**Background**

Farm cooperatives and plant-protection services need a battery-powered multirotor drone that sprays small or wet fields where a tractor does damage. A crew of two brings it by van and works from a farm track, refilling and changing packs between flights.

**Goals**

- Take off with 10 L (10 kg) of spray and fly for 9 minutes, emptying the tank on the way.
- Deliver at least 2 L/min at 3 bar from 1.5 to 3 m above the crop, and hold that height by itself.
- Lift at least 1.6 times its full take-off weight at full throttle.
- Come down under control with a full tank after one motor fails.
- Open and fold by gloved hands, without tools.

**Constraints**

- Volume: 200 a year.
- Rotors turning, it stays within a 2.2 m circle. Folded, it fits a van bay 1,100 mm square and 700 mm high.
- With its pack and an empty tank it weighs at most 18 kg, so that two people can lift it.
- The filling mouth is at least 80 mm wide. Spray tips stand at least 150 mm above the ground.
- It takes the packs that buyers already charge: 12 cells, 44.4 V, 12 Ah, 220 x 160 x 76 mm, 3.8 kg. A pack is changed with the tank in place.
- It takes stocked 110-015 flat-fan nozzles, which give 0.6 L/min each at 3 bar and have G1/4 swivel nuts.
- It works in dust and its own spray mist, and is rinsed with a low-pressure hose every day.
- The maker is a small metalworking and assembly shop. It can't make or cut carbon laminate, and moulds must open in a straight pull.

The designer's answer:

**What the flight asks for**

1. **Weight.** I aim at 13.8 kg empty with the pack. A first sum of the pieces in aluminium comes nearer 16 kg, still to be weighed, so I size for 26 kg at take-off.
   - Hover on six rotors: 26 x 9.81 / 6 = 42.5 N each.
   - Full throttle: 80 N each.
   - Hard landing, taken as three times the weight: 3 x 26 x 9.81 / 4 = 191 N a leg.

2. **Six rotors.** Four larger ones would fit the 2.2 m circle and hover on less power, but a quadrotor that loses one can't hold its attitude. Eight could lose one and still hold their heading, but would need two more arms, folds and motors for lift that six already give. With six, one dead motor and its throttled opposite leave four at 26 x 9.81 / 4 = 64 N, below their 80 N. As neighbours spin opposite ways, these four can't balance the machine along the dead arm without also turning it. The flight controller must give up the heading, and keep the machine level while it turns and comes down.

3. **Spacing.** The motors stand 700 mm from the centre, and so 700 mm apart. Propellers of 533 mm leave 167 mm between tips and sweep 1,400 + 533 = 1,933 mm.

**Folding a sprayer with its nozzles on**

4. **Sideways, not down.** The tips hang 328 mm below the arm axis. An arm that folded down at 350 mm radius would swing its tip to within about 22 mm of the centre, through the tank. Folding sideways keeps the drop tubes upright.

5. **105 degrees.** The pin lies 14 mm beside the arm axis at 350 mm radius. At 105 degrees the motor stands 448 mm from the centre, so the circle over the pods is 2 x (448 + 37) = 970 mm. At 90 degrees it would be 1,104 mm, which is wider than the bay's 1,100 mm. At 120 degrees the pod would meet the next arm's knuckle. A post on each pod snaps into an acetal catch on the next arm.

6. **A union nut locks the arm.** Full lift bends the fold by 80 N x 0.35 m = 28 N m. A plain sliding sleeve needs clearance, which the motor would feel as play. This sleeve screws onto an M42 x 2 thread and pulls on a cone, which closes the stop faces. Its thinnest loaded wall is 1.8 mm, at the thread relief: 28,000 / 2,660 mm³ = 11 MPa. It comes free after four turns, and moves 33 mm in all.

7. **Arms.** They are 30 x 1 mm 6061 tube. At the outer hub clamp the stress is 80 x 544 / 639 mm³ = 68 MPa. Wires run inside. Folding parts the tube axes by 2 x 14 x sin 52.5° = 22 mm, and the wires have about 35 mm of slack.

**Rotors without gears**

8. **Motor.** A direct-drive outrunner has no gearbox to seal.

| Case | Torque per rotor | Motor gives |
|---|---|---|
| Hover, full tank | 1.03 N m | 1.45 N m rated |
| Full throttle, 6,400 rpm | 1.97 N m | 2.2 N m peak |
| Four rotors, full tank | 1.97 x 64 / 80 = 1.6 N m | peak range, so land at once |

9. **Bearings.** Two 688-2RS bearings sit against a land in the base. Their rubber lips rub on the inner rings, where plain shields would leave a gap to the mist and the hose. A spacer between their inner rings matches that land within 0.04 mm, so the shaft screw doesn't load the balls. Lift passes through the lower bearing into the land.

10. **Blades.** Bought folding blades pivot in a 7075 clamp. At full speed each pulls about 0.032 kg x 0.12 m x (670 rad/s)² = 1.7 kN.

**Hub, tank and legs as one frame**

11. **Hub.** Two plates hold each arm in clamps 40 mm apart. The outer clamp takes 80 x 590 / 40 = 1,180 N. The lower plate is 3 mm because it carries the legs; the upper is 1.5 mm.

12. **Tank.** It hangs below the hub with the pack on top. The pack lifts 15 mm over a padded lip and slides out forwards. The tank is rotomoulded HDPE with a 92 mm mouth. Blow moulding would need a dearer tool for 200 a year.

13. **Legs.** Four 18 x 1 mm 7075 tubes splay 20 degrees to skids 578 mm apart. Studs in the tank's sides prop them 304 mm above the ground. A hard landing bends a leg there by 191 N x 0.105 m = 20 N m, or 20,000 / 215 mm³ = 93 MPa. The price is that the tank is part of the undercarriage: the machine mustn't land hard without it.

**Spray and current**

14. **Nozzles.** Three tips give 1.8 L/min, too little; four give 2.4. They hang under the side and rear motors, so the drone flies away from its mist. Rubber bobbins let the drop tubes give way to a knock. A bought diaphragm pump of 5 L/min feeds them through a flow meter, a manifold and 8 mm hoses under the arms.

15. **Supply.** Hover with a full tank draws 83 A, and full throttle 6 x 35 + 2 = 212 A. The main plug is rated at 180 A and 300 A peak, so full throttle is for seconds only. That plug is also the only hard isolation.

16. **Bought parts.** These include the motors' stators and magnet rings, bearings, speed controllers, blades, pump, flight controller, satellite receiver, height radar, nozzles, fittings and fasteners.

**Making 200 a year**

- **Laser:** plates, clamp halves, tray, brackets, foam and rubber sheet. A change of outline needs no new tool.
- **Lathe and mill:** knuckles, sleeves, motor parts, leg sockets, tank caps, manifold and drop tubes, from bar, tube or plate.
- **Saw and drill jig:** arms, legs and skids.
- **Injection moulding in PA6-GF30:** pod halves (2,400 a year), skid tees (1,600) and leg clamps (2,400). All are half shells that come out in a straight pull, so their tools need no slides.
- **Vacuum forming in ASA:** canopy and belly cover.
- **Rubber moulding:** arm and skid boots.
- **Rotomoulding:** the tank parts on its plane of symmetry. The stud inserts lie along that pull; the other mounts are spin-welded on afterwards.

**Putting it together**

1. Fit nuts, standoffs, belly cover and manifold to the lower plate, then the legs and skids.
2. Fit the power board, clamp the inner arms, with their knuckles and hose hangers, between the plates and bolt through.
3. Dress the tank with studs, tray, pump and radar, and clamp it between the legs.
4. Pin on the outer arms, fit the sleeves and the outer hose hangers, then the motors, wires and pods.
5. Fit the flight controller and canopy, then propellers, cap and pack.

**Keeping it flying**

- Four screws open the canopy. The upper plate's 184 mm opening reaches the power board's plugs.
- Five bolts open a pod to its speed controller.
- The sump cap unscrews to clean the strainer.

**Check against the brief**

- 10 L of spray: met; the tank's inner volume is estimated at 13.9 L.
- 9 minutes: met by calculation if the tank is sprayed out. 4.2 min at a mean of 62 A and 4.8 min at 40 A use 7.5 of 12 Ah. With the tank kept full, 12 / 83 h gives only 8.7 min. To be tested.
- 2 L/min at 3 bar: 2.4 L/min by the tips' rating; the pressure that reaches them is to be tested.
- Holding 1.5 to 3 m: radar fitted; to be tested.
- Lift 1.6 times the weight: 80 / 42.5 = 1.9 by calculation; thrust to be tested.
- One motor out: missed so far. There is enough thrust by calculation, but no hold on the heading, and control without it has still to be worked out and tested.
- Tool-free folding with gloves: fluted sleeves and snap catches; to be tested.
- 2.2 m circle: met, 1,933 mm.
- Van bay: met, 970 mm across and 604 mm high over the canopy screws.
- 18 kg: met on the estimate of 16 kg, but above my 13.8 kg aim. Aluminium costs that weight.
- Filling mouth of 80 mm: met, 92 mm.
- Tips 150 mm up: met, 190 mm.
- Packs and nozzles: met in size and thread. Tray and straps are drawn for 220 x 160 x 76 mm, the drop tubes end in G1/4, and the pack comes out with the tank in place. Open: buyers must be asked whether their packs give 212 A and can take the main plug.
- Dust, mist and rinsing: to be tested. The motor bearings have only their own rubber lips as seals, which is the weak spot. The lips cost a little drag; how long they last in dust and spray is to be tested.
- 200 a year: the processes above suit it; the shop's hours are not costed.

**A lost motor**

The model that follows has a flight controller not yet shown to land without its heading. What has to be worked out is how it keeps the machine level on four rotors, and how fast the machine then turns and sinks; after that it must be flown on a tether with 10 kg of water. This holds up the release: a machine that loses a motor may come down near its crew with 10 kg of spray.

design.py (build123d, millimetres) builds the pieces and their assembly, and ends with product, the parts list, where each made piece names the folder of its shop programs. Its other words: bodies: what moves as one, the first standing still; joins: how the copies of a body hold; joints: a tree, each at 0 in the pose drawn; stops: copies that meet at the end of a range; followers: pushed along until they touch; order: each copy with the way it comes from, and how far; show: about six seconds of the product at work; limbs: a latch, tab or flap that bends as part of its piece; carries: the load of its use; yearly: how many are made in a year; spec: the ratings, loads, sizes and flows of such a product; drives: what moves each axis; tools: tool points with their payload; balances: it walks, flies, swims or balances; harnesses: wires and cables with their ends, holds and runs, cut to length; tolerances: datums, sizes and fits that matter, by piece. Part 1 of 4:

FILE: design.py
"""Six-rotor crop sprayer with a 10 L tank and ring-folding arms. The nose points to +x."""
from functools import cache
from math import atan, copysign, cos, degrees, hypot, pi, radians, sin, sqrt, tan

from build123d import *


# ---------------------------------------------------------------- skeleton
ARM_ANGLES = [30 + 60 * k for k in range(6)]
SPRAY_ARMS = [1, 2, 3, 4]  # the side and rear arms carry nozzles
ARM_Z, FOLD_R, MOTOR_R = 518, 350, 700
FOLD_ANGLE = 105
BLADE_HEADINGS = [6, -19, 8, -5, -35, -19]
SPIN = [1, -1, 1, -1, 1, -1]  # 1 is anticlockwise from above
M3_CLEAR, M4_CLEAR, M6_CLEAR = 3.4, 4.5, 6.4
CLINCH_HOLE = 4.2  # self-clinching M3 nuts and standoffs
G18, G18_PITCH = 9.73, 0.907  # ISO 228 G1/8
G14, G14_PITCH, G14_CORE = 13.16, 1.337, 11.8  # ISO 228 G1/4
VOLTS, PUMP_AMPS, LOGIC_AMPS, SENSOR_AMPS = 44.4, 1.4, 0.8, 0.35
HOVER_AMPS, RATED_AMPS, PEAK_AMPS = 13.5, 22, 35  # an arm's current: hovering with a full tank, at rated torque, at full throttle
DRAFT = 1.5
SPLIT, CLAMP_SPLIT = 0.4, 0.3  # a moulded and a metal clamping half stand so far off the tube's axis, so that the bolts squeeze
BOLT_PAD_D, NIP = 8, 0.08  # under each bolt a moulded half has a pad, which meets its mate once the half is drawn down by the nip

# ---------------------------------------------------------------- hub
PLATE_T, LOWER_T = 1.5, 3  # the lower plate carries the legs
CLAMP_W, CLAMP_H, CLAMP_T, CLAMP_BOLT_Y = 46, 20, 12, 19
CLAMP_STATIONS = (110, 150)
DOWEL_D, DOWEL_L, ARM_DOWEL_L, DOWEL_HOLE = 3, 6, 8, 3.2  # a dowel locates each clamp half in its plate; a longer one also keys the arm
LOWER_Z, UPPER_Z = ARM_Z - CLAMP_H - LOWER_T, ARM_Z + CLAMP_H
DECK_Z = UPPER_Z + PLATE_T
# A hub outline is the distance of its facets from the centre, every 30 degrees from nose to tail.
LOWER_FACETS = (152, 160, 152, 160, 152, 160, 152)
RIM_FACETS = (203, 188, 158, 168, 158, 168, 158)
BELLY_FACETS = (158, 168, 158, 168, 158, 168, 158)
FACET_CORNER = 24
COVER_WALL = 1.5
CANOPY_LEVELS = [(0, RIM_FACETS), (34, (146, 154, 148, 152, 151, 154, 151)), (58, (80, 100, 116, 120, 120, 132, 126))]
CANOPY_BLEND = 10
GASKET_T, GASKET_SQUEEZE, GASKET_W, CANOPY_WASHER = 6, 1.6, 9, 1
CANOPY_Z = DECK_Z + GASKET_T - GASKET_SQUEEZE
POST_D, POST_L, POST_TAP = 7, CANOPY_Z + CANOPY_LEVELS[-1][0] - COVER_WALL - DECK_Z, 8
BELLY_STANDOFF, BELLY_WASHER, BOARD_STANDOFF = 12, 0.5, 10
BELLY_Z = LOWER_Z + LOWER_T - BELLY_STANDOFF - BELLY_WASHER - COVER_WALL
SEALANT, BELLY_DRAFT, BELLY_BLEND = 0.1, 3, 12
BELLY_H = UPPER_Z - SEALANT - BELLY_Z
BOOT_BORE, BOOT_HOLE, LEG_HOLE, ANTENNA_HOLE = 28.5, 34, 32, 6.5
HATCH_D = 184
BRIDGE_L, BRIDGE_W = 212, 58


def four(x, y):
    return [(sx * x, sy * y) for sx in (1, -1) for sy in (1, -1)]


def polar(r, angle):
    return r * cos(radians(angle)), r * sin(radians(angle))


POST_SPOTS, PILLAR_SPOTS, BRIDGE_SPOTS, BOARD_SPOTS = four(52, 88), four(58, 100), four(100, 22), four(59, 55)
BELLY_SPOTS = [polar(96, 60 * k) for k in range(6)]
MANIFOLD_SPOTS = [polar(17, a) for a in (120, 300)]
CLAMP_SPOTS = [tuple(Vector(r, y).rotate(Axis.Z, a))[:2] for a in ARM_ANGLES for r in CLAMP_STATIONS for y in (CLAMP_BOLT_Y, -CLAMP_BOLT_Y)]
DOWEL_SPOTS = [polar(r, a) for a in ARM_ANGLES for r in CLAMP_STATIONS]
POWER_WAY, SPRAY_WAY, FLOW_WAY = (124, -12), (-112, -20), (116, 18)  # cable ways through belly and lower plate
CABLE_WAYS = [POWER_WAY, SPRAY_WAY, FLOW_WAY]
BIG_GROMMET, SMALL_GROMMET = (16, 20), (7, 11)  # bore, hole
FILTER_X, FILTER_SIZE = -70, (36, 36, 5)
VENT_D, VENT_SPOTS = 6, [(FILTER_X + 9 * i, 9 * j) for i in (-1, 0, 1) for j in (-1, 0, 1)]
BOARD_L, BOARD_W, BOARD_T, BOARD_CORNER, BOARD_HOLE = 130, 122, 2, 6, 3.2
BOARD_Z, PAD_PITCH, PAD_HOLE = LOWER_Z + BOARD_STANDOFF, 20, 7.2
TERMINAL_D, TERMINAL_H, LUG_T = 12, 7, 1  # the main lead's ring lugs are screwed to two brass terminals, which are soldered in with the board's parts
ARM_SOCKETS, SIGNAL_SOCKETS = ([(side * x, side * y) for side in (1, -1) for x in (apart, 0, -apart)] for apart, y in ((30, 40), (44, 53)))
BATTERY_PADS, CONTROL_SOCKET, SPRAY_SOCKET, FLOW_SOCKET = (52, -28), (56, 8), (-52, 0), (57, 34)
TERMINAL_SPOTS = [(BATTERY_PADS[0], BATTERY_PADS[1] + k * PAD_PITCH / 2) for k in (-1, 1)]  # plus, minus
CONTROLLER, CONTROLLER_X, PAD_T = (66, 46, 18), -6, 4
GNSS_X, GNSS_D, GNSS_H = -129, 42, 13
RECEIVER, RECEIVER_AT = (32, 22, 10), (-116, 6)
ANTENNA_Y, ANTENNA_L, ANTENNA_SEAL = 34, 130, 1

# ---------------------------------------------------------------- arm and fold
ARM_D, ARM_WALL = 30, 1
ARM_START = 101
BARREL_R, SOCKET_R, SOCKET_BORE, SOCKET_FLOOR, WIRE_BORE = 19.5, 17, 30.1, 11, 18
CLEVIS_L, CLEVIS_R, TONGUE_L = 42, 19, 62
PIN_Y, PIN_D, PIN_L, PIN_SPOT = 14, 5, 20, (6, 10.5)  # spot face: diameter, height
LUG_R, LUG_BLEND, TONGUE_W, CLEVIS_GAP = 6, 5.5, 12, 12.2
RELIEF_X, RELIEF_Y = 8.5, 3.5
BUSH_D, BUSH_PRESS, BUSH_BORE, PIN_PRESS = 7, 0.04, 5.1, 0.02
CLEVIS_KEYS, TONGUE_KEY, KEY_HOLE = (-35, -27), 57, 3.1  # screws in the knuckles key their bonded tubes; the outer one stops the sleeve
# The sleeve is a union nut: it screws onto the clevis and pulls on a cone of the tongue, which centres the knuckles and clamps their stop faces.
# Thread, cone and O-ring are greased, and lie covered in flight
LOCK_THREAD, LOCK_PITCH, LOCK_SPAN = 42, 2, (-16, -RELIEF_X)  # M42 x 2, free after four turns
LOCK_R, CONE_X, CONE_RUN = LOCK_THREAD / 2, 14, 1.6  # the cone's length for each millimetre of radius
LOCK_CONE = [(BARREL_R, CONE_X), (SOCKET_R, CONE_X + CONE_RUN * (BARREL_R - SOCKET_R))]
SEAL_GROOVE, LOCK_RELIEF = (-19, LOCK_SPAN[0], BARREL_R), (LOCK_SPAN[1], -5, LOCK_R + 0.2)  # from, to, radius
SLEEVE_R, SLEEVE_ENDS, SLEEVE_MOUTH_R, SLEEVE_PLAY = 23, (-20, 21), 21.25, 0.1
SLEEVE_TRAVEL = TONGUE_KEY - 2.75 - SLEEVE_ENDS[1]
FLUTES, FLUTE_D, FLUTE_DEPTH, FLUTE_L = 16, 8, 1, 24
INNER_L = FOLD_R - SOCKET_FLOOR - ARM_START
INNER_HOLES = [r - ARM_START for r in (CLAMP_STATIONS[0], *(FOLD_R + x for x in CLEVIS_KEYS))]
TUBE_END, PEG_X, PEG_HOLE = -44, -73, 4  # from the motor's axis
OUTER_L = MOTOR_R + TUBE_END - FOLD_R - SOCKET_FLOOR
OUTER_KEY, OUTER_PEG = TONGUE_KEY - SOCKET_FLOOR, OUTER_L + PEG_X - TUBE_END
# Rubber rings sit in the tubes' ends: at hub and pod they grip the wires and shut the tube, at the fold they keep them off the metal
BUNG_D, BUNG_T, BUNG_BORE, GUIDE_BORE = 28.6, 5, 7.4, 15
# A folded arm snaps a post on its pod into a catch on the next arm's clevis, which holds 15 N at the motor
CATCH_POST, CATCH_POST_D, CATCH_POST_H = (PEG_X, 24), 10, 30
CATCH_X, CATCH_Z, CATCH_W, CATCH_T, CATCH_STEM, CATCH_PLAY = sum(CLEVIS_KEYS) / 2, 18, 16, 10, 10, 0.15
PRONG_W, PRONG_L, PRONG_TIP, PRONG_SLIT, BARB_H = 3, 28, 10, 3, 2.5  # root and tip count from the post
JAW_Y = CATCH_POST_D / 2 + CATCH_PLAY
BARB = (sqrt(JAW_Y ** 2 - (JAW_Y - BARB_H) ** 2), JAW_Y - BARB_H)
# A turned profile lists (radius, place along the axis).
CLEVIS_OUT = [(CLEVIS_R - 1, -CLEVIS_L), (CLEVIS_R, 1 - CLEVIS_L), (CLEVIS_R, -22.5), (LOCK_R, -20.5), (LOCK_R, LOCK_SPAN[1] - 0.6), (LOCK_R - 1, LOCK_SPAN[1]), (BARREL_R, LOCK_SPAN[1]), (BARREL_R, LUG_R + 0.5)]
CLEVIS_IN = [(SOCKET_BORE / 2 + 0.5, -CLEVIS_L), (SOCKET_BORE / 2, 0.5 - CLEVIS_L), (SOCKET_BORE / 2, -SOCKET_FLOOR), (13.5, -SOCKET_FLOOR), (WIRE_BORE / 2, -4), (WIRE_BORE / 2, LUG_R + 0.5)]
TONGUE_OUT = [(BARREL_R, -LUG_R - 0.5), *LOCK_CONE, (SOCKET_R, TONGUE_L - 0.5), (SOCKET_R - 0.5, TONGUE_L)]
TONGUE_IN = [(WIRE_BORE / 2, -LUG_R - 0.5), (WIRE_BORE / 2, 4), (13.5, SOCKET_FLOOR), (SOCKET_BORE / 2, SOCKET_FLOOR), (SOCKET_BORE / 2, TONGUE_L - 0.5), (SOCKET_BORE / 2 + 0.5, TONGUE_L)]
SLEEVE_OUT = [(SLEEVE_R - 0.3, SLEEVE_ENDS[0]), (SLEEVE_R, SLEEVE_ENDS[0] + 0.3), (SLEEVE_R, SLEEVE_ENDS[1] - 2), (SLEEVE_R - 2, SLEEVE_ENDS[1])]
SLEEVE_IN = [(SLEEVE_MOUTH_R + 0.5, SLEEVE_ENDS[0]), (SLEEVE_MOUTH_R, SLEEVE_ENDS[0] + 1.2), (SLEEVE_MOUTH_R, LOCK_SPAN[0]), (LOCK_R, LOCK_SPAN[0]), (LOCK_R, LOCK_RELIEF[1]),
             (BARREL_R + SLEEVE_PLAY + 0.3, LOCK_RELIEF[1]), (BARREL_R + SLEEVE_PLAY, LOCK_RELIEF[1] + 1), *((r + SLEEVE_PLAY, x - CONE_RUN * SLEEVE_PLAY) for r, x in LOCK_CONE), (SOCKET_R + SLEEVE_PLAY, SLEEVE_ENDS[1])]
BUSH_OUT = [(BUSH_D / 2 - 0.2, 0), ((BUSH_D + BUSH_PRESS) / 2, 0.5), ((BUSH_D + BUSH_PRESS) / 2, TONGUE_W)]
BOOT_PROFILE = [(BOOT_BORE / 2, -4), (BOOT_HOLE / 2 - 0.6, -4), (BOOT_HOLE / 2, -3), (BOOT_HOLE / 2, 1), (19, 1), (19, 3), (16.5, 9), (BOOT_BORE / 2, 9)]

# ---------------------------------------------------------------- motor pod
POD_R, POD_H, POD_WALL, POD_FLOOR, POD_NECK = 37, 19, 2.2, 3, 100
POD_NECK_R, EAR_T, EAR_R = 17.5, 3, 4.5
POD_BOLTS = [(x, y) for x in (-92, -54) for y in (22, -22)] + [(POD_R + 4.5, 0)]
MOTOR_SPOTS = [polar(16, 45 + 90 * k) for k in range(4)]  # four M3 on a 32 mm circle
LIMITER_D, LIMITER_FLANGE = 5, (8, 1)  # the motor screws tighten on metal sleeves, whose flanges hold the nylon
LEAD_X, LEAD_HOLE = 26.5, 9
ESC_SPOTS, ESC_Z, ESC_X, ESC_W, ESC_T = [(-4, 25), (-4, -25)], 4, (-26, 10), 34, 12
LAMP_X, LAMP_HOLE = 22, 12
LENS_OUT = [(3, -6), (5, -5), (LAMP_HOLE / 2 - 0.1, -3.5), (LAMP_HOLE / 2 - 0.1, 0), (7.5, 0), (7.5, 1.5)]

# ---------------------------------------------------------------- motor and propeller
BEARING = (8, 16, 5)  # 688-2RS, whose rubber lips keep out mist and rinsing water
BEARING_Z, SEAT_PLAY, LAND_R = (2.5, 21), 0.02, 7  # each bearing goes in from its own end, up to a land between them
SEAT_R = (BEARING[1] + SEAT_PLAY) / 2  # the outer rings are set in retaining compound, which cures at 60 C with the shaft in place
LAND_BAND, SPACER_BAND = 0.015, 0.01  # plus or minus: land and spacer match within the bearings' end play, which keeps the shaft screw's pull off the balls
TOWER_R, TOWER_H = 12, 27
STATOR_R, STATOR_Z, STATOR_H, COIL_H, SLOTS, POLES = 31, 9, 15, 3, 24, 28
RING_R, RING_Z, RING_H = 34.5, 8, 17
BELL_R, BELL_TOP, HUB_Z, HUB_R = 36, 31, 40, 14
BASE_OUT = [(35, 0), (35.5, 0.5), (35.5, 1.8), (20, 1.8), (20, 5), (13.5, 5), (13.5, STATOR_Z), (TOWER_R - 0.02, STATOR_Z), (TOWER_R - 0.02, TOWER_H - 0.5), (TOWER_R - 0.5, TOWER_H)]
BASE_IN = [(8.5, 0), (SEAT_R, 0.5), (SEAT_R, BEARING_Z[0] + BEARING[2]), (LAND_R, BEARING_Z[0] + BEARING[2]), (LAND_R, BEARING_Z[1]), (SEAT_R, BEARING_Z[1]), (SEAT_R, TOWER_H - 0.5), (8.5, TOWER_H)]
BASE_VENTS = [polar(LEAD_X, 30 * k) for k in range(12)]
BELL_CEILING = BELL_TOP - 2
BELL_OUT = [(BELL_R, 3.5), (BELL_R, BELL_TOP - 2), (BELL_R - 2, BELL_TOP), (HUB_R, BELL_TOP), (HUB_R, HUB_Z - 0.5), (HUB_R - 0.5, HUB_Z)]
BELL_IN = [(RING_R + 0.5, 3.5), (RING_R + 0.03, 4), (RING_R + 0.03, RING_Z + RING_H), (33.5, RING_Z + RING_H), (33.5, BELL_CEILING), (4, BELL_CEILING), (4, HUB_Z)]
BELL_VENT_D, BELL_VENTS = 13, [polar(24, 22.5 + 45 * k) for k in range(8)]
COLLAR_OUT, COLLAR_BORE = [(5, 0), (5.2, 0.2), (5.2, BELL_CEILING - BEARING_Z[1] - BEARING[2])], 8.1
SHAFT_SPACER_OUT = [*COLLAR_OUT[:2], (COLLAR_OUT[-1][0], BEARING_Z[1] - BEARING_Z[0] - BEARING[2])]
SHAFT_END = BEARING_Z[0] + 0.3  # short of the lower bearing's face, so that the screw clamps rings, spacer, collar and bell
PILOT_D, SHAFT_PRESS, SHAFT_TAP = 10, 0.03, 9
SHAFT_OUT = [(3.6, SHAFT_END), (4, SHAFT_END + 0.4), (4, BELL_CEILING), (4 + SHAFT_PRESS / 2, BELL_CEILING + 0.5), (4 + SHAFT_PRESS / 2, HUB_Z), (PILOT_D / 2 - 0.03, HUB_Z), (PILOT_D / 2 - 0.03, HUB_Z + 2.5), (PILOT_D / 2 - 0.5, HUB_Z + 3)]
HUB_SPOTS = [(0, 10), (0, -10)]
PROP_D, PROP_PITCH, PIVOT_R = 533, 178, 22
PIVOT_D, PIVOT_PLAY, PIVOT_L, PIVOT_THREAD, PIVOT_BUSH_D = 6, 0.04, 12, (5, 9.5), 8  # ISO 7379 shoulder screw; the shoulder ends inside the yoke, so that the nut sets the friction
ROOT_R, ROOT_L, ROOT_T, WASHER_T = 11, 14, 6, 0.5
YOKE_T, YOKE_END_R, YOKE_BLOCK, BLADE_SWING = 3, 8, 21, 92
YOKE_H = YOKE_T + ROOT_T + 2 * WASHER_T
FOIL = [(0, 0), (0.03, 0.45), (0.12, 0.82), (0.3, 1), (0.55, 0.84), (0.8, 0.5), (1, 0.1)]  # share of the chord, share of the thickness
BLADE_ROWS = [(34, 19, 5.2, 0), (42, 22, 5.2, 0.1), (56, 35, 5, 0.6), (76, 50, 4.6, 1), (100, 55, 4.2, 1), (135, 52, 3.6, 1), (175, 45, 3, 1), (215, 36, 2.4, 1), (248, 26, 1.9, 1), (PROP_D / 2, 13, 1.4, 1)]  # radius, chord, thickness, share of the pitch angle

# ---------------------------------------------------------------- landing gear
LEG_D, LEG_WALL, LEG_X, LEG_SPLAY = 18, 1, 72, 20
SKID_L, SKID_Y, SKID_Z, SKID_WALL = 584, 289, 16, 1.5
LEG_REACH = (LOWER_Z - SKID_Z) / cos(radians(LEG_SPLAY))
LEG_TOP_Y = SKID_Y - LEG_REACH * sin(radians(LEG_SPLAY))
LEG_SEAT, LEG_SOCKET_L, LEG_BOLT, LEG_BOLT_HOLE = 19, 48, 36, 3.1
LEG_SCREWS, LEG_SCREW_TAP = (-5, 8), 10  # across the socket's mitred face
LEG_SOCKET_OUT = [(11, -LEG_SOCKET_L), (11.5, 0.5 - LEG_SOCKET_L), (11.5, -20), (14, -15), (14, 6)]
LEG_SOCKET_IN = [(LEG_D / 2 + 0.55, -LEG_SOCKET_L), (LEG_D / 2 + 0.05, 0.5 - LEG_SOCKET_L), (LEG_D / 2 + 0.05, -LEG_SEAT), (0, -LEG_SEAT)]
TEE_WALL, TEE_STOP = 3, 11.5
LEG_L = LEG_REACH - LEG_SEAT - TEE_STOP - 0.5
BAR_D, BAR_WALL, BAR_Z, BAR_STOP = 12, 2, 155, 15
BAR_GROOVE = (4.2, 7.8, 4.9)  # from, to, radius at the end of a stud or the crossbar; a rib of the leg clamp lies in it
SKID_TEE = dict(length=52, branch_d=LEG_D, angle=90, stop=TEE_STOP, reach=40, bolts=[(17.5, 17.5), (-17.5, 17.5)], pins=[(0, 0), (0, 28)],
                web=[(-24, 2), (24, 2), (24, 21), (8, 34), (-8, 34), (-24, 21)])
LEG_CLAMP = dict(length=52, branch_d=BAR_D, angle=90 - LEG_SPLAY, stop=BAR_STOP, reach=40, bolts=[(20.5, 17), (-8.5, 17), (0, -17)], pins=[(0, 0)], rib=(5, 8),
                 web=[(-6, -22.5), (6, -22.5), (24, -2), (26, 23), (12, 33), (-14, 21), (-22, -2)])
TEE_BOSS = (8, 12.2)  # diameter and height of the seats for the bolts that pin a tee or clamp to its tubes
LEG_FOOT_BOLT = LEG_SEAT - LEG_REACH + SKID_TEE["pins"][1][1]
SKID_BOOT_D, SKID_BOOT_L, SKID_BOOT_END, SKID_BOOT_BORE = 27, 88, 4, 17.4  # the bore lies high, over a thick sole
BUMPER_D, BUMPER_T, BUMPER_CLEAR = 27, 10, 1  # rubber beside each tee meets the ground once the skid has sprung so far

# ---------------------------------------------------------------- tank; heights count from its top face
TANK_Z, TANK_WALL, TANK_ROUND = 338, 3, 22
TANK_SIDE = [(-190, 0), (172, 0), (215, -60), (155, -170), (-240, -191), (-240, -64)]
TANK_PLAN = [(225, 62), (130, 115), (-135, 115), (-250, 66)]  # x, half width
TANK_END = [(115, 10), (115, -60), (42, -200)]  # half width, z
FILLER_X, SHOULDER_Z, SHOULDER_R, SHOULDER_ROUND, SHOULDER_BLEND = -273, -22, 72, 10, 8
SHOULDER_UNDER, SHOULDER_END = [(-360, -58), (-226, -138)], -170
NECK_D, FILLER_BORE, NECK_TOP, NECK_ROUND, NECK_BLEND = 110, 92, 9, 2, 1
SUMP_X, SUMP_D, SUMP_BORE, SUMP_END = -178, 44, 30, -214
# Both necks are moulded on, each with two turns of coarse trapezoidal thread: core diameter, pitch, height, crest, start above the cap's floor
NECK_THREAD, SUMP_THREAD = (NECK_D, 6, 2, 2, -20), (SUMP_D, 4, 1.5, 1.2, 6)
THREAD_TURNS, THREAD_ANGLE, THREAD_PLAY, THREAD_LIFT = 2, 30, 0.3, 0.2
WELL_D, WELL_Z, WELL_BLEND = 58, -198, 4
STUD_Z = -34
LEG_PINS = [LEG_SEAT - LEG_BOLT] + [LEG_SEAT + (z - LOWER_Z) / cos(radians(LEG_SPLAY)) for z in (TANK_Z + STUD_Z, BAR_Z)]  # in the rear legs the lowest hole is a drain
# The studs' blind inserts are bolted into the mould along its pull, and the wall closes over them and fills their groove
INSERT_FLANGE, INSERT_FOOT, INSERT_GROOVE = 4, 2.5, 2.5
INSERT_D, INSERT_AF, INSERT_WAIST, INSERT_DEPTH = 18, 14, 10.5, 12
# Inserts across the pull would lock the tank in its mould: tray, pump and radar stand on bosses, spin-welded to the unpierced wall
BOSS_H, BOSS_TAP = 8, 7
BOSS_OUT, BOSS_IN = [(9, 0), (9, 2), (7, 3), (7, BOSS_H)], [(0, 0), (0, BOSS_H - BOSS_TAP), (2, BOSS_H - BOSS_TAP), (2, BOSS_H)]
SEAL_T, SEAL_SQUEEZE = 2, 0.3
SPONGE_BORE, SPONGE_T, SPONGE_SQUEEZE = 96, 4, 1.2  # the filler's seal is closed-cell EPDM sponge, which 100 N squeeze
CAP_R, CAP_DEPTH, CAP_TOP, CAP_FLUTE_L, CAP_FLUTES, CAP_FLUTE_D, CAP_FLUTE_DEPTH, VENT_THREAD = 63, 30, 4, 20, 18, 16, 2.5, 12
CAP_RELIEF, SUMP_RELIEF = (-9, 0, 57.5), (0, 6, 24)  # thread run-outs, which also keep the seals
CAP_THREAD, CAP_SKIRT_R, CAP_TURNS, CAP_CORE_R, SUMP_CORE_R = -22, 58, 3, NECK_D / 2 + THREAD_PLAY, SUMP_D / 2 + THREAD_PLAY
CAP_OUT = [(CAP_R - 1, -CAP_DEPTH), (CAP_R, 1 - CAP_DEPTH), (CAP_R, CAP_TOP - 3), (CAP_R - 3, CAP_TOP)]
CAP_IN = [(CAP_SKIRT_R + 1, -CAP_DEPTH), (CAP_SKIRT_R, 1 - CAP_DEPTH), (CAP_SKIRT_R, CAP_THREAD - 1), (CAP_CORE_R, CAP_THREAD), (CAP_CORE_R, 0), (VENT_THREAD / 2, 0), (VENT_THREAD / 2, CAP_TOP)]
SUMP_CAP_DEPTH = 14
SUMP_CAP_OUT = [(11, -11), (12, -10), (12, -5), (27, -5), (28, -4), (28, SUMP_CAP_DEPTH - 1), (27, SUMP_CAP_DEPTH)]
SUMP_CAP_IN = [(G14 / 2, -11), (G14 / 2, 0), (SUMP_CORE_R, 0), (SUMP_CORE_R, SUMP_CAP_DEPTH - 0.5), (SUMP_CORE_R + 0.5, SUMP_CAP_DEPTH)]
STUD_L = SKID_Y - (TANK_Z + STUD_Z - SKID_Z) * tan(radians(LEG_SPLAY)) - BAR_STOP - 0.5 - TANK_END[0][0] - INSERT_FLANGE
STUD_D, STUD_THREAD, STUD_RELIEF, STUD_TOMMY = 8, 11, (-2, 0, 3.1), (3, 10)  # tommy hole: diameter, place
STUD_OUT = [(STUD_D / 2 - 0.9, -STUD_THREAD), (STUD_D / 2, 0.9 - STUD_THREAD), (STUD_D / 2, 0), (BAR_D / 2, 0), (BAR_D / 2, STUD_L)]
BAR_L = 2 * (SKID_Y - (BAR_Z - SKID_Z) * tan(radians(LEG_SPLAY)) - BAR_STOP - 0.5)
SHEET_T, BEND_R = 1.5, 2
BATTERY, BATTERY_ROUND = (220, 160, 76), 6
STRAP_XS, STRAP_W, STRAP_T, MAT_T = (-80, 0, 80), 25, 1.5, 6
TRAY_L, TRAY_W, TRAY_SPOTS = 220, 176, four(40, 62) + [(146, -70)]
LIP_X, LIP_W, LIP_H, LIP_PAD_OVER = BATTERY[0] / 2 + MAT_T - BEND_R, 100, 20, 2  # a padded lip stops the pack at each end; its bend begins at LIP_X
TRAY_TAB, TRAY_TAB_H, TAB_Y, WING_Y = (134, 188), 35, -98, -60  # the socket's tab stands on a wing beside the pack's way out; its bend begins at TAB_Y
PLUG_X, PLUG_Z, PLUG_BODY, PLUG_NOSE, PLUG_SCREW, PLUG_HALF, PLUG_L = sum(TRAY_TAB) / 2, 21, (32, 16), (29, 13, 10), 21, 14, 22  # two 10 mm pins
PLUG_HOOD = 8  # moulded over the joints of the socket's leads
PUMP_X, PUMP_SPOTS, PUMP_FEET = -35, four(20, 20), [(x, y) for x in (35, -35) for y in (36, 84)]
PUMP_DROP, PUMP_PORT = 31, 10  # the shaft lies below the feet, the ports below the shaft
MOUNT_D, MOUNT_T, MOUNT_STUD, MOUNT_TAP = 12, 8, 5, 4  # rubber bobbins keep the pump's shaking from the tank
PUMP_L, PUMP_INLET, PUMP_OUTLET, PUMP_FOOT_T, PUMP_PLATE_T = 108, 52, 36, 5, 2
LEVEL_X, LEVEL_HOLE, LEVEL_BUNG = -116, 16, 17
RADAR_X, RADAR_SPOTS, RADAR = 171, [(0, 16), (0, -16)], (40, 52, 42)
RADAR_LEG, RADAR_SHELF, RADAR_W, RADAR_EAR = (-9, 20), 44, 76, (24, 32)  # leg: from, to along the tank's chin; ear: along, across

# ---------------------------------------------------------------- spray lines
MANIFOLD_AF, MANIFOLD_T, PORT_DEPTH = 46, 18, 7
GALLERIES = [(7, MANIFOLD_AF / 2 + 5)] + 4 * [(4, MANIFOLD_AF / 2 - 1)]  # bore and depth: the inlet, then the outlets
FITTING_THREAD, FITTING_L, FITTING_KNEE, FITTING_BORE = 5, 18, {8: 11, 12: 14}, {8: 5, 12: 7}
MANIFOLD_PORTS = [ARM_ANGLES[0]] + [ARM_ANGLES[k] for k in SPRAY_ARMS]
FLOW_METER_L = 58
HOSE_D, HOSE_DROP, HOSE_LEAN, CLIP_T, CLIP_WALL, CLIP_GRIP, CLIP_STATIONS = 8, 30, 30, 6, 3, 0.06, (215, 470, 565)
DROP_D, DROP_WALL, DROP_PORT_Z, DROP_FLAT, DROP_SEAT, DROP_HEAD_END, DROP_TAP = 14, 4, -70, 8, -80, -95, 12  # heights from the arm's axis
BOBBIN_D, BOBBIN_H, BOBBIN_STUD = 20, 15, 10  # rubber lets a drop tube give way to a knock
DROP_TOP = -POD_H - BOBBIN_H
DROP_HEAD_OUT = [(9.5, DROP_HEAD_END), (10.5, DROP_HEAD_END + 1), (10.5, -60), (8.5, -54), (8.5, DROP_TOP - 0.5), (8, DROP_TOP)]
# A drop tube is threaded G1/4 at both ends, and its plain noses press on rubber washers
DROP_THREAD, DROP_NOSE_R, DROP_SOCKET, DROP_WASHER = (3.5, 15), 5.6, 12, (6, 11.5, SEAL_T)
DROP_TUBE_END = [(DROP_NOSE_R, 0), (DROP_NOSE_R, DROP_THREAD[0]), (G14 / 2, DROP_THREAD[0] + 1), (G14 / 2, DROP_THREAD[1] + 2.5), (DROP_D / 2, DROP_THREAD[1] + 3)]
DROP_HEAD_IN = [(G14 / 2, DROP_HEAD_END), (G14 / 2, DROP_HEAD_END + DROP_SOCKET), (G14_CORE / 2, DROP_HEAD_END + DROP_SOCKET), (G14_CORE / 2, DROP_SEAT), (0, DROP_SEAT)]
DROP_BORE, DROP_FLAT_L, DROP_PORT_DEPTH = 5, 17, 9
NOZZLE_Z, TIP_Z = -278, -328
BAYONET_D, BAYONET_Z, BAYONET_SPAN = 3, -31, (7, 11)  # two pins on the nozzle body hold its cap
DROP_TUBE_Z, DROP_TUBE_L = NOZZLE_Z + SEAL_T - SEAL_SQUEEZE, DROP_SEAT - NOZZLE_Z - 2 * (SEAL_T - SEAL_SQUEEZE)


# ================================================================ sketches and frames
def frame(origin, z_dir, x_dir=None):
    return Plane(origin=origin, x_dir=x_dir, z_dir=z_dir).location


def outline(points, plane=Plane.XY, corner=0, inset=0):
    with BuildSketch(plane) as s:
        with BuildLine():
            Polyline(*points, close=True)
        make_face()
        if inset:
            offset(amount=-inset, kind=Kind.INTERSECTION)
        if corner:
            fillet(s.vertices(), corner)
    return s.sketch


def half_section(outer, inner=None, along="Z"):
    """The section of a turned piece between its outer and its inner profile."""
    inner = list(inner or [(0, outer[0][1])])
    if inner[-1][1] != outer[-1][1]:
        inner.append((0, outer[-1][1]))
    points = list(outer) + inner[::-1]
    return outline(points, Plane.XZ) if along == "Z" else outline([(a, r) for r, a in points])


def band(r0, r1, a0, a1, along="Z"):
    return half_section([(r1, a0), (r1, a1)], [(r0, a0), (r0, a1)], along)


def discs(spots, d, plane=Plane.XY):
    with BuildSketch(plane) as s:
        with Locations(*spots):
            Circle(d / 2)
    return s.sketch


def disc(d, plane=Plane.XY):
    return discs([(0, 0)], d, plane)


def level(z):
    return Plane.XY.offset(z)


def tapped_section(d, pitch, depth, place):
    """A blind tapped hole that runs down from place: thread, run-out and the drill's point."""
    core, floor = (d - pitch) / 2, depth + 2 * pitch
    return outline([(0, 0), (d / 2, 0), (d / 2, -depth), (core, -depth), (core, -floor), (0, -floor - 0.6 * core)], Plane(place * Plane.XZ.location))


def axis_of(place):
    return Axis(place.position, Plane(place).z_dir)


def facets(distances, z=0, inset=0, corner=FACET_CORNER):
    """A twelve-sided hub outline, symmetric about the fore-and-aft axis."""
    ring = [d - inset for d in (*distances, *distances[-2:0:-1])]
    points = [Vector(a, (b - a * cos(pi / 6)) / sin(pi / 6)).rotate(Axis.Z, 30 * k) for k, (a, b) in enumerate(zip(ring, ring[1:] + ring[:1]))]
    return outline(points, level(z), corner - inset)


def on_tank(a, b, x):
    """The frame on the tank's face from corner a to corner b, at x: z points out and x forward."""
    run = Vector(a[0] - b[0], 0, a[1] - b[1]).normalized()
    return frame(Vector(b[0], 0, b[1]) + run * ((x - b[0]) / run.X), (run.Z, 0, -run.X), run)


FLIP = Rot(180, 0, 0)
ALONG_X = frame((0, 0, 0), (1, 0, 0), (0, 0, 1))
# Seen from an arm's fold: the pin of the arm before it, turned to the folded place; then the catch's seat, with x toward the post as it comes.
FOLDED = Pos(-FOLD_R, 0) * Rot(0, 0, -60) * Pos(FOLD_R, PIN_Y) * Rot(0, 0, FOLD_ANGLE)
POST_REACH = (MOTOR_R - FOLD_R + CATCH_POST[0], CATCH_POST[1] - PIN_Y)
CATCH_SEAT = FOLDED * Pos(*POST_REACH) * Rot(0, 0, degrees(atan(POST_REACH[1] / POST_REACH[0])) - 90)
LEGS = [Rot(0, 0, turn) * Pos(x, LEG_TOP_Y, LOWER_Z) * Rot(LEG_SPLAY, 0, 0) for turn in (0, 180) for x in (LEG_X, -LEG_X)]
LEG_SPOTS = [tuple((leg * Rot(-LEG_SPLAY, 0, 0) * Pos(0, y)).position)[:2] for leg in LEGS for y in LEG_SCREWS]
WALL_LEAN = (BELLY_Z + BELLY_H - ARM_Z) * tan(radians(BELLY_DRAFT))
ANTENNA_SEAT = Pos(WALL_LEAN - BELLY_FACETS[-1], ANTENNA_Y, ARM_Z - BELLY_Z) * Rot(0, -90 - BELLY_DRAFT, 0)
PUMP_SEAT, LEVEL_SEAT = (on_tank(*TANK_SIDE[3:5], x) for x in (PUMP_X, LEVEL_X))
RADAR_SEAT = on_tank(*TANK_SIDE[2:4], RADAR_X)
CAP_SEAT, SUMP_SEAT = Pos(FILLER_X, 0, NECK_TOP + SPONGE_T - SPONGE_SQUEEZE), Pos(SUMP_X, 0, SUMP_END - SEAL_T + SEAL_SQUEEZE)
CHIN_ANGLE = degrees(atan((TANK_SIDE[2][1] - TANK_SIDE[3][1]) / (TANK_SIDE[2][0] - TANK_SIDE[3][0])))
SHELF = Pos(RADAR_LEG[1], 0, SHEET_T + BEND_R) * Rot(0, -CHIN_ANGLE, 0) * Pos(0, 0, -SHEET_T - BEND_R)
TANK_BOSSES = [Pos(*p) for p in TRAY_SPOTS] + [PUMP_SEAT * Pos(*p) for p in PUMP_SPOTS] + [RADAR_SEAT * Pos(*p) for p in RADAR_SPOTS]
STUD_INSERTS = [Rot(0, 0, turn) * frame((x, TANK_END[0][0], STUD_Z), (0, 1, 0), (0, 0, 1)) for turn in (0, 180) for x in (LEG_X, -LEG_X)]
PORTS = [Rot(0, 0, a) * Pos(MANIFOLD_AF / 2, 0, -MANIFOLD_T / 2) * ALONG_X for a in MANIFOLD_PORTS]
# Holes that are cut after forming, as (frame on the outer face, diameter).
BELLY_HOLES = [*((Pos(*p) * FLIP, M3_CLEAR) for p in BELLY_SPOTS + MANIFOLD_SPOTS), *((Pos(*p) * FLIP, VENT_D) for p in VENT_SPOTS),
               (Pos(*POWER_WAY) * FLIP, BIG_GROMMET[1]), *((Pos(*p) * FLIP, SMALL_GROMMET[1]) for p in (SPRAY_WAY, FLOW_WAY)), (ANTENNA_SEAT, ANTENNA_HOLE),
               *((Rot(0, 0, a) * Pos(BELLY_FACETS[1] - WALL_LEAN, 0, ARM_Z - BELLY_Z) * ALONG_X, BOOT_HOLE) for a in ARM_ANGLES),
               *((Pos(*p) * FLIP, LEG_HOLE) for p in four(LEG_X, LEG_TOP_Y + (LOWER_Z - BELLY_Z - COVER_WALL / 2) * tan(radians(LEG_SPLAY))))]
TANK_HOLES = [(LEVEL_SEAT, LEVEL_HOLE), (Pos(FILLER_X, 0, NECK_TOP), FILLER_BORE), (Pos(SUMP_X, 0, SUMP_END) * FLIP, SUMP_BORE)]
UP = (Align.CENTER, Align.CENTER, Align.MIN)


# ================================================================ hub
def make_lower_plate():
    with BuildPart() as p:
        with BuildSketch():
            add(facets(LOWER_FACETS))
            add(discs(CLAMP_SPOTS + BELLY_SPOTS + MANIFOLD_SPOTS + BOARD_SPOTS, CLINCH_HOLE), mode=Mode.SUBTRACT)
            add(discs(PILLAR_SPOTS, M3_CLEAR), mode=Mode.SUBTRACT)
            add(discs(DOWEL_SPOTS, DOWEL_HOLE), mode=Mode.SUBTRACT)
            add(discs(LEG_SPOTS, M4_CLEAR), mode=Mode.SUBTRACT)
            add(discs(CABLE_WAYS, BIG_GROMMET[1]), mode=Mode.SUBTRACT)
            with PolarLocations(52, 6):  # these windows save weight and let the hub breathe through the filter
                Circle(20, mode=Mode.SUBTRACT)
            with PolarLocations(sum(CLAMP_STATIONS) / 2, 6, ARM_ANGLES[0]):
                RectangleRounded(24, 26, 6, mode=Mode.SUBTRACT)
        extrude(amount=LOWER_T)
    return p.part


def make_upper_plate():
    with BuildPart() as p:
        with BuildSketch():
            add(facets(RIM_FACETS, inset=-2))
            Circle(HATCH_D / 2, mode=Mode.SUBTRACT)
            add(discs(CLAMP_SPOTS + POST_SPOTS + PILLAR_SPOTS, M3_CLEAR), mode=Mode.SUBTRACT)
            add(discs(BRIDGE_SPOTS, CLINCH_HOLE), mode=Mode.SUBTRACT)
            add(discs(DOWEL_SPOTS, DOWEL_HOLE), mode=Mode.SUBTRACT)
            with PolarLocations(sum(CLAMP_STATIONS) / 2, 6, ARM_ANGLES[0]):
                RectangleRounded(24, 26, 6, mode=Mode.SUBTRACT)
            with Locations(*(Rot(0, 0, a) * Pos(135, 0) for a in (60, 120, 240, 300))):  # a key reaches the leg screws
                RectangleRounded(22, 56, 8, mode=Mode.SUBTRACT)
        extrude(amount=PLATE_T)
    return p.part


def make_bridge():
    with BuildPart() as p:
        with BuildSketch():
            RectangleRounded(BRIDGE_L, BRIDGE_W, 6)
            with Locations((62, 0), (-68, 0)):
                RectangleRounded(52, 38, 8, mode=Mode.SUBTRACT)
            add(discs(BRIDGE_SPOTS, M3_CLEAR), mode=Mode.SUBTRACT)
        extrude(amount=PLATE_T)
    return p.part


def make_arm_clamp():
    with BuildPart() as p:
        with BuildSketch():
            add(outline([(-CLAMP_W / 2, CLAMP_SPLIT), (CLAMP_W / 2, CLAMP_SPLIT), (CLAMP_W / 2, CLAMP_H), (-CLAMP_W / 2, CLAMP_H)], corner=1))
            Circle(ARM_D / 2, mode=Mode.SUBTRACT)
        extrude(amount=CLAMP_T)
        extrude(discs([(x, CLAMP_T / 2) for x in (CLAMP_BOLT_Y, -CLAMP_BOLT_Y)], M3_CLEAR, Plane.XZ), -CLAMP_H, mode=Mode.SUBTRACT)
        extrude(discs([(0, CLAMP_T / 2)], DOWEL_D - PIN_PRESS, Plane.XZ), -CLAMP_H, mode=Mode.SUBTRACT)
    return p.part


@cache
def canopy_form(inset, below=0):
    """The canopy's outer body, or the room that lies inset inside it; its slopes may run on below the rim."""
    (z0, rim), (z1, waist), (z2, crown) = CANOPY_LEVELS
    sink = inset / 2

    def row(za, a, zb, b, z):
        return [u + (v - u) * (z - za) / (zb - za) - inset * hypot(1, (v - u) / (zb - za)) for u, v in zip(a, b)]

    rows = [(z0 - below, row(z0, rim, z1, waist, z0 - below)), (z1 - sink, row(z0, rim, z1, waist, z1 - sink)), (z2 - inset, row(z1, waist, z2, crown, z2 - inset))]
    with BuildPart() as p:
        loft([facets(d, z, corner=FACET_CORNER - inset) for z, d in rows], ruled=True)
        for z, _ in rows[1:]:
            fillet([e for e in p.edges() if all(abs(v.Z - z) < 1e-3 for v in e.vertices())], CANOPY_BLEND - inset)
    return p.part


def make_canopy():
    with BuildPart() as p:
        add(canopy_form(0))
        add(canopy_form(COVER_WALL), mode=Mode.SUBTRACT)
        extrude(discs(POST_SPOTS, M3_CLEAR, level(CANOPY_LEVELS[-1][0])), -2 * COVER_WALL, mode=Mode.SUBTRACT)
    return p.part


@cache
def belly_form(inset):
    with BuildPart() as p:
        loft([facets(BELLY_FACETS, inset, inset + (BELLY_H - inset) * tan(radians(BELLY_DRAFT))), facets(BELLY_FACETS, BELLY_H, inset)], ruled=True)
        fillet(p.faces().sort_by(Axis.Z)[0].edges(), BELLY_BLEND - inset)
    return p.part


def make_belly_cover():
    with BuildPart() as p:
        add(belly_form(0))
        add(belly_form(COVER_WALL), mode=Mode.SUBTRACT)
        for d in {d for _, d in BELLY_HOLES}:
            with Locations(*(place for place, size in BELLY_HOLES if size == d)):
                Cylinder(d / 2, 2 * BELLY_BLEND + 4, mode=Mode.SUBTRACT)
    return p.part


def make_canopy_gasket():
    with BuildPart() as p:
        with BuildSketch():
            add(facets(RIM_FACETS, inset=-2))
            add(facets(RIM_FACETS, inset=GASKET_W - 2), mode=Mode.SUBTRACT)
        extrude(amount=GASKET_T)
    return p.part


def make_canopy_post():
    with BuildPart() as p:
        Cylinder(POST_D / 2, POST_L, align=UP)
        chamfer(p.edges().filter_by(GeomType.CIRCLE), 0.3)
        for place in (FLIP, Pos(0, 0, POST_L)):
            revolve(tapped_section(3, 0.5, POST_TAP, place), Axis.Z, mode=Mode.SUBTRACT)
    return p.part


def make_air_filter():
    with BuildPart() as p:
        with BuildSketch():
            RectangleRounded(*FILTER_SIZE[:2], 6)
        extrude(amount=FILTER_SIZE[2])
    return p.part


def make_damping_pad():
    with BuildPart() as p:
        with BuildSketch():
            RectangleRounded(CONTROLLER[0] - 4, CONTROLLER[1] - 4, 4)
            RectangleRounded(CONTROLLER[0] - 28, CONTROLLER[1] - 28, 4, mode=Mode.SUBTRACT)
        extrude(amount=PAD_T)
    return p.part


def make_power_board():
    with BuildPart() as p:
        with BuildSketch():
            RectangleRounded(BOARD_L, BOARD_W, BOARD_CORNER)
            add(discs(BOARD_SPOTS, BOARD_HOLE), mode=Mode.SUBTRACT)
            add(discs(TERMINAL_SPOTS, PAD_HOLE), mode=Mode.SUBTRACT)
        extrude(amount=BOARD_T)
    return p.part


# ================================================================ arms
def make_inner_arm():
    with BuildPart() as p:
        revolve(band(ARM_D / 2 - ARM_WALL, ARM_D / 2, 0, INNER_L), Axis.Z)
        extrude(discs([(0, z) for z in INNER_HOLES], KEY_HOLE, Plane.YZ), ARM_D, mode=Mode.SUBTRACT)
    return p.part


def make_outer_arm():
    with BuildPart() as p:
        revolve(band(ARM_D / 2 - ARM_WALL, ARM_D / 2, 0, OUTER_L), Axis.Z)
        extrude(discs([(0, OUTER_KEY)], KEY_HOLE, Plane.YZ), ARM_D, mode=Mode.SUBTRACT)
        extrude(discs([(0, OUTER_PEG)], PEG_HOLE, Plane.YZ), ARM_D, both=True, mode=Mode.SUBTRACT)
    return p.part


def make_arm_boot():
    with BuildPart() as p:
        revolve(outline(BOOT_PROFILE, Plane.XZ), Axis.Z)
    return p.part


def lug_waste(way):
    """What is cut from a knuckle's end to leave its stop face and the lug round the pin; way is the side that the lug points to."""
    foot = PIN_Y - sqrt((LUG_R + LUG_BLEND) ** 2 - LUG_BLEND ** 2)
    share = LUG_R / (LUG_R + LUG_BLEND)
    meet, far = (way * LUG_BLEND * share, PIN_Y + (foot - PIN_Y) * share), BARREL_R + 4
    with BuildSketch() as s:
        with BuildLine():
            Polyline((0, PIN_Y + LUG_R), (0, far), (way * 2 * LUG_R, far), (way * 2 * LUG_R, -far), (0, -far), (0, foot))
            RadiusArc((0, foot), meet, way * LUG_BLEND)
            RadiusArc(meet, (0, PIN_Y + LUG_R), -way * LUG_R)
        make_face()
    return s.sketch


def make_clevis_knuckle():
    with BuildPart() as p:
        revolve(half_section(CLEVIS_OUT, CLEVIS_IN, "X"), Axis.X)
        revolve(band(SEAL_GROOVE[2], SLEEVE_R, *SEAL_GROOVE[:2], "X"), Axis.X, mode=Mode.SUBTRACT)
        extrude(lug_waste(1), SLEEVE_R, both=True, mode=Mode.SUBTRACT)
        with Locations((0, PIN_Y)):
            Box(2 * RELIEF_X, 2 * PIN_Y, CLEVIS_GAP, mode=Mode.SUBTRACT)
            Cylinder((PIN_D - PIN_PRESS) / 2, 2 * BARREL_R, mode=Mode.SUBTRACT)
        extrude(discs([(0, PIN_Y)], PIN_SPOT[0], level(PIN_SPOT[1])), BARREL_R, mode=Mode.SUBTRACT)
        with Locations((CATCH_X, 0, CATCH_Z)):  # the catch lies in this channel
            Box(CATCH_W + 2 * CATCH_PLAY, 2 * CLEVIS_R, CATCH_T, align=UP, mode=Mode.SUBTRACT)
        extrude(discs([(x, 0) for x in CLEVIS_KEYS], 3), CLEVIS_R, mode=Mode.SUBTRACT)
    return p.part


def make_tongue_knuckle():
    with BuildPart() as p:
        revolve(half_section(TONGUE_OUT, TONGUE_IN, "X"), Axis.X)
        revolve(band(LOCK_RELIEF[2], SLEEVE_R, *LOCK_RELIEF[:2], "X"), Axis.X, mode=Mode.SUBTRACT)
        extrude(lug_waste(-1), SLEEVE_R, both=True, mode=Mode.SUBTRACT)
        for side in (1, -1):
            relief = outline([(-BARREL_R, RELIEF_Y), (RELIEF_X, RELIEF_Y), (RELIEF_X, 2 * BARREL_R), (-BARREL_R, 2 * BARREL_R)], level(side * TONGUE_W / 2), LUG_BLEND)
            extrude(relief, BARREL_R, dir=(0, 0, side), mode=Mode.SUBTRACT)
        with Locations((0, PIN_Y)):
            Cylinder(BUSH_D / 2, 2 * BARREL_R, mode=Mode.SUBTRACT)
        extrude(discs([(TONGUE_KEY, 0)], 3), BARREL_R, mode=Mode.SUBTRACT)
    return p.part


def make_hinge_bush():
    with BuildPart() as p:
        revolve(half_section(BUSH_OUT), Axis.Z)
        Hole(BUSH_BORE / 2)
    return p.part


def make_lock_sleeve():
    with BuildPart() as p:
        revolve(half_section(SLEEVE_OUT, SLEEVE_IN), Axis.Z)
        revolve(band(0, LOCK_RELIEF[2], *LOCK_RELIEF[:2]), Axis.Z, mode=Mode.SUBTRACT)
        with BuildSketch(level(SLEEVE_ENDS[1])):
            with PolarLocations(SLEEVE_R - FLUTE_DEPTH + FLUTE_D / 2, FLUTES):
                Circle(FLUTE_D / 2)
        extrude(amount=-FLUTE_L, mode=Mode.SUBTRACT)
    return p.part


def make_arm_catch():
    """Two barbed prongs with a stop between them, on a cranked stem that leaves the fingers room at the sleeve."""
    foot, half = CATCH_SEAT.inverse() * Pos(CATCH_X, 0), JAW_Y + PRONG_W
    shank = foot.position.Y / Plane(foot).y_dir.Y
    knee = (foot * Pos(0, -shank)).position.X
    fork = [(knee, CATCH_STEM / 2), (-PRONG_L - 5, half), (PRONG_TIP, half), (PRONG_TIP, JAW_Y + 0.5), BARB]
    with BuildPart() as p:
        with BuildSketch():
            add(outline([(x, -y) for x, y in fork] + fork[::-1]))
            with Locations(foot * Pos(0, -shank / 2)):
                SlotCenterToCenter(shank, CATCH_STEM, rotation=90)
            with Locations(foot):
                RectangleRounded(CATCH_W, CATCH_W, 3)
            with Locations(*(foot * Pos(x - CATCH_X, 0) for x in CLEVIS_KEYS)):
                Circle(M3_CLEAR / 2, mode=Mode.SUBTRACT)
            Circle(JAW_Y, mode=Mode.SUBTRACT)
            with Locations(*((-PRONG_L / 2, side * (JAW_Y - PRONG_SLIT / 2)) for side in (1, -1))):
                SlotCenterToCenter(PRONG_L, PRONG_SLIT, mode=Mode.SUBTRACT)
        extrude(amount=CATCH_T)
    return p.part


def make_arm_bung():
    return ring(BUNG_BORE, BUNG_D, BUNG_T)


def make_wire_guide():
    return ring(GUIDE_BORE, BUNG_D, BUNG_T)


def make_hose_hanger():
    """Two closed rubber eyes, stretched over the arm and the hose."""
    jaw, eye = (d / 2 * (1 - CLIP_GRIP) for d in (ARM_D, HOSE_D))
    with BuildPart() as p:
        with BuildSketch() as s:
            Circle(jaw + CLIP_WALL)
            with Locations((0, -HOSE_DROP)):
                Circle(eye + CLIP_WALL)
            Rectangle(2 * CLIP_WALL, HOSE_DROP, align=(Align.CENTER, Align.MAX))
            fillet([v for v in s.vertices() if abs(abs(v.X) - CLIP_WALL) < 1e-3], 2)
            Circle(jaw, mode=Mode.SUBTRACT)
            with Locations((0, -HOSE_DROP)):
                Circle(eye, mode=Mode.SUBTRACT)
        extrude(amount=CLIP_T)
    return p.part


# ================================================================ motor pod
def saddle_block(x0, x1, r):
    """Half a round bar along x, above the split, with drafted ends."""
    lean = (r + 1) * tan(radians(DRAFT))
    with BuildPart() as p:
        extrude(disc(2 * r, Plane.YZ.offset(x0 - 1)), x1 - x0 + 2)
        extrude(outline([(x0, SPLIT), (x1, SPLIT), (x1 - lean, r + 1), (x0 + lean, r + 1)], Plane.XZ), r + 1, both=True, mode=Mode.INTERSECT)
    return p.part


@cache
def pod_form():
    """The outer body that both halves of a pod share: bowl, neck and bolt flanges."""
    half = POD_BOLTS[0][1] + EAR_R
    with BuildPart() as p:
        extrude(disc(2 * POD_R, level(SPLIT)), POD_H - SPLIT, taper=DRAFT)
        fillet(p.edges().sort_by(Axis.Z)[-1], 3)
        add(saddle_block(-POD_NECK, -20, POD_NECK_R))
        with BuildSketch(level(SPLIT)):
            add(outline([(2 - POD_NECK, -half), (-10, -half), (-10, half), (2 - POD_NECK, half)], corner=EAR_R))
            with Locations((POD_R, 0)):
                SlotCenterToCenter(2 * (POD_BOLTS[-1][0] - POD_R), 2 * EAR_R)
        extrude(amount=EAR_T)
    return p.part

@cache
def pod_shell():
    with BuildPart() as room:
        extrude(disc(2 * (POD_R - POD_WALL), level(SPLIT)), POD_H - POD_FLOOR - SPLIT, taper=DRAFT)
        fillet(room.edges().sort_by(Axis.Z)[-1], 0.8)
    with BuildPart() as p:
        add(pod_form())
        add(room.part, mode=Mode.SUBTRACT)
        add(saddle_block(-POD_NECK - 5, -20, ARM_D / 2), mode=Mode.SUBTRACT)
        extrude(discs(POD_BOLTS[-1:], BOLT_PAD_D), SPLIT)  # the halves meet on this pad at the nose, and close on the tube
        extrude(discs(POD_BOLTS[:-1], BOLT_PAD_D, level(NIP)), SPLIT - NIP)
        extrude(discs(POD_BOLTS, M3_CLEAR), SPLIT + EAR_T, mode=Mode.SUBTRACT)
        with Locations((PEG_X, 0, ARM_D / 2 - 1.5)):  # a peg keys each half to the tube
            Cone(PEG_HOLE / 2 - 0.06, PEG_HOLE / 2, 2.5, align=UP)
    return p.part


def catch_post():
    """The post that snaps into the next arm's catch, with its rib to the neck."""
    x, y = CATCH_POST
    with BuildPart() as p:
        extrude(discs([CATCH_POST], CATCH_POST_D, level(CATCH_POST_H)), SPLIT - CATCH_POST_H, taper=-0.5)
        fillet(p.edges().sort_by(Axis.Z)[-1], 1.5)
        extrude(outline([(x - 1.2, y), (x - 1.2, ARM_D / 2), (x + 1.2, ARM_D / 2), (x + 1.2, y)], level(EAR_T)), 6, dir=(0, 0, 1), taper=DRAFT)
    return p.part


def make_pod_top():
    ceiling = POD_H - POD_FLOOR
    with BuildPart() as p:
        add(pod_shell())
        extrude(disc(BEARING[1] - 0.2, level(POD_H)), BEARING_Z[0] - 0.2, taper=DRAFT)  # centres the motor
        with Locations(*((x, y, ESC_Z) for x, y in ESC_SPOTS)):
            Cone(3, 3.3, ceiling - ESC_Z, align=UP)
            Cone(1.25, 1.15, 10, align=UP, mode=Mode.SUBTRACT)
        add(catch_post())
        extrude(discs([CATCH_POST], CATCH_POST_D - 2 * POD_WALL - 0.5), CATCH_POST_H - POD_WALL, taper=0.5, mode=Mode.SUBTRACT)
        for spots, d in (([(0, 0)], 12.5), (MOTOR_SPOTS, LIMITER_D), (BASE_VENTS[::2], LEAD_HOLE)):
            with Locations(*((x, y, ceiling) for x, y in spots)):
                Cone(d / 2 + 0.1, d / 2, 6, align=UP, mode=Mode.SUBTRACT)
    return p.part


def make_pod_bottom():
    """Drawn as it is moulded, with its floor up."""
    with BuildPart() as p:
        add(pod_shell())
        with BuildSketch(level(POD_H - POD_FLOOR)):
            Circle(M6_CLEAR / 2)
            with Locations((LAMP_X, 0)):
                Circle(LAMP_HOLE / 2)
            with Locations(*((0, y) for y in (-22, -15, 15, 22))):  # air for the speed controller, and drains
                SlotOverall(26, 3)
        extrude(amount=POD_FLOOR, mode=Mode.SUBTRACT)
    return p.part


def make_lamp_lens():
    with BuildPart() as p:
        revolve(half_section(LENS_OUT), Axis.Z)
    return p.part


# ================================================================ motor and propeller
def make_motor_base():
    with BuildPart() as p:
        revolve(half_section(BASE_OUT, BASE_IN), Axis.Z)
        extrude(discs(BASE_VENTS, LEAD_HOLE), STATOR_Z, mode=Mode.SUBTRACT)
        extrude(discs(MOTOR_SPOTS, 3), STATOR_Z, mode=Mode.SUBTRACT)
    return p.part


def make_shaft_collar():
    with BuildPart() as p:
        revolve(half_section(COLLAR_OUT), Axis.Z)
        Hole(COLLAR_BORE / 2)
    return p.part


def make_shaft_spacer():
    with BuildPart() as p:
        revolve(half_section(SHAFT_SPACER_OUT), Axis.Z)
        Hole(COLLAR_BORE / 2)
    return p.part


def make_motor_bell():
    """Balanced with its magnets, shaft and yoke by dabs of epoxy inside the skirt"""
    with BuildPart() as p:
        revolve(half_section(BELL_OUT, BELL_IN), Axis.Z)
        extrude(discs(BELL_VENTS, BELL_VENT_D), HUB_Z, mode=Mode.SUBTRACT)
        extrude(discs(HUB_SPOTS, 3), HUB_Z, mode=Mode.SUBTRACT)
    return p.part


def make_motor_shaft():
    with BuildPart() as p:
        revolve(half_section(SHAFT_OUT), Axis.Z)
        revolve(tapped_section(4, 0.7, SHAFT_TAP, Pos(0, 0, SHAFT_END) * FLIP), Axis.Z, mode=Mode.SUBTRACT)
    return p.part


def yoke_outline():
    lean = 90 - degrees(atan((HUB_R - YOKE_END_R) / sqrt(PIVOT_R ** 2 - (HUB_R - YOKE_END_R) ** 2)))
    (ax, ay), (bx, by) = polar(HUB_R, lean), polar(YOKE_END_R, lean)
    with BuildSketch() as s:
        with BuildLine():
            for k in (1, -1):
                ThreePointArc((-ax, k * ay), (0, k * HUB_R), (ax, k * ay))
                ThreePointArc((k * (PIVOT_R + bx), by), (k * (PIVOT_R + YOKE_END_R), 0), (k * (PIVOT_R + bx), -by))
            for sx, sy in four(1, 1):
                Line((sx * ax, sy * ay), (sx * (PIVOT_R + bx), sy * by))
        make_face()
        add(discs([(PIVOT_R, 0), (-PIVOT_R, 0)], PIVOT_D), mode=Mode.SUBTRACT)
        add(discs(HUB_SPOTS, M3_CLEAR), mode=Mode.SUBTRACT)
        Circle(PILOT_D / 2, mode=Mode.SUBTRACT)
    return s.sketch


def make_blade_yoke():
    with BuildPart() as p:
        extrude(yoke_outline(), YOKE_H, dir=(0, 0, 1))
        with Locations(*((k * (YOKE_BLOCK / 2 + PIVOT_R), 0, YOKE_T) for k in (1, -1))):
            Box(2 * PIVOT_R, 3 * HUB_R, YOKE_H, align=UP, mode=Mode.SUBTRACT)
    return p.part


def make_yoke_plate():
    with BuildPart() as p:
        extrude(yoke_outline(), YOKE_T, dir=(0, 0, 1))
    return p.part


def aerofoil(r, chord, thick, share, hand):
    """A cambered section at radius r: its back and its face, each from the leading to the trailing edge."""
    pitch = share * degrees(atan(PROP_PITCH / (2 * pi * r)))
    sides = []
    for side in (1, -1):
        points = [Vector(0, (0.5 - 0.1 * share - u) * chord, 0.14 * share * chord * u * (1 - u) + side * max(h * thick, 0.7 * (u == 1)) / 2).rotate(Axis.X, pitch) for u, h in FOIL]
        sides.append([(hand * q.Y, q.Z) for q in points])
    return sides


def blade(hand):
    with BuildPart() as p:
        for r, *sizes in BLADE_ROWS:
            back, face = aerofoil(r, *sizes, hand)
            with BuildSketch(Plane.YZ.offset(r - PIVOT_R)):
                with BuildLine():
                    Spline(*back[::-1], *face[1:])
                    Line(face[-1], back[-1])
                make_face()
        loft()
        with BuildSketch():
            Circle(ROOT_R)
            Rectangle(ROOT_L, 2 * ROOT_R, align=(Align.MIN, Align.CENTER))
            Circle(PIVOT_BUSH_D / 2, mode=Mode.SUBTRACT)
        extrude(amount=ROOT_T / 2, both=True)
    return p.part


def make_blade_ccw():
    return blade(1)


def make_blade_cw():
    return blade(-1)
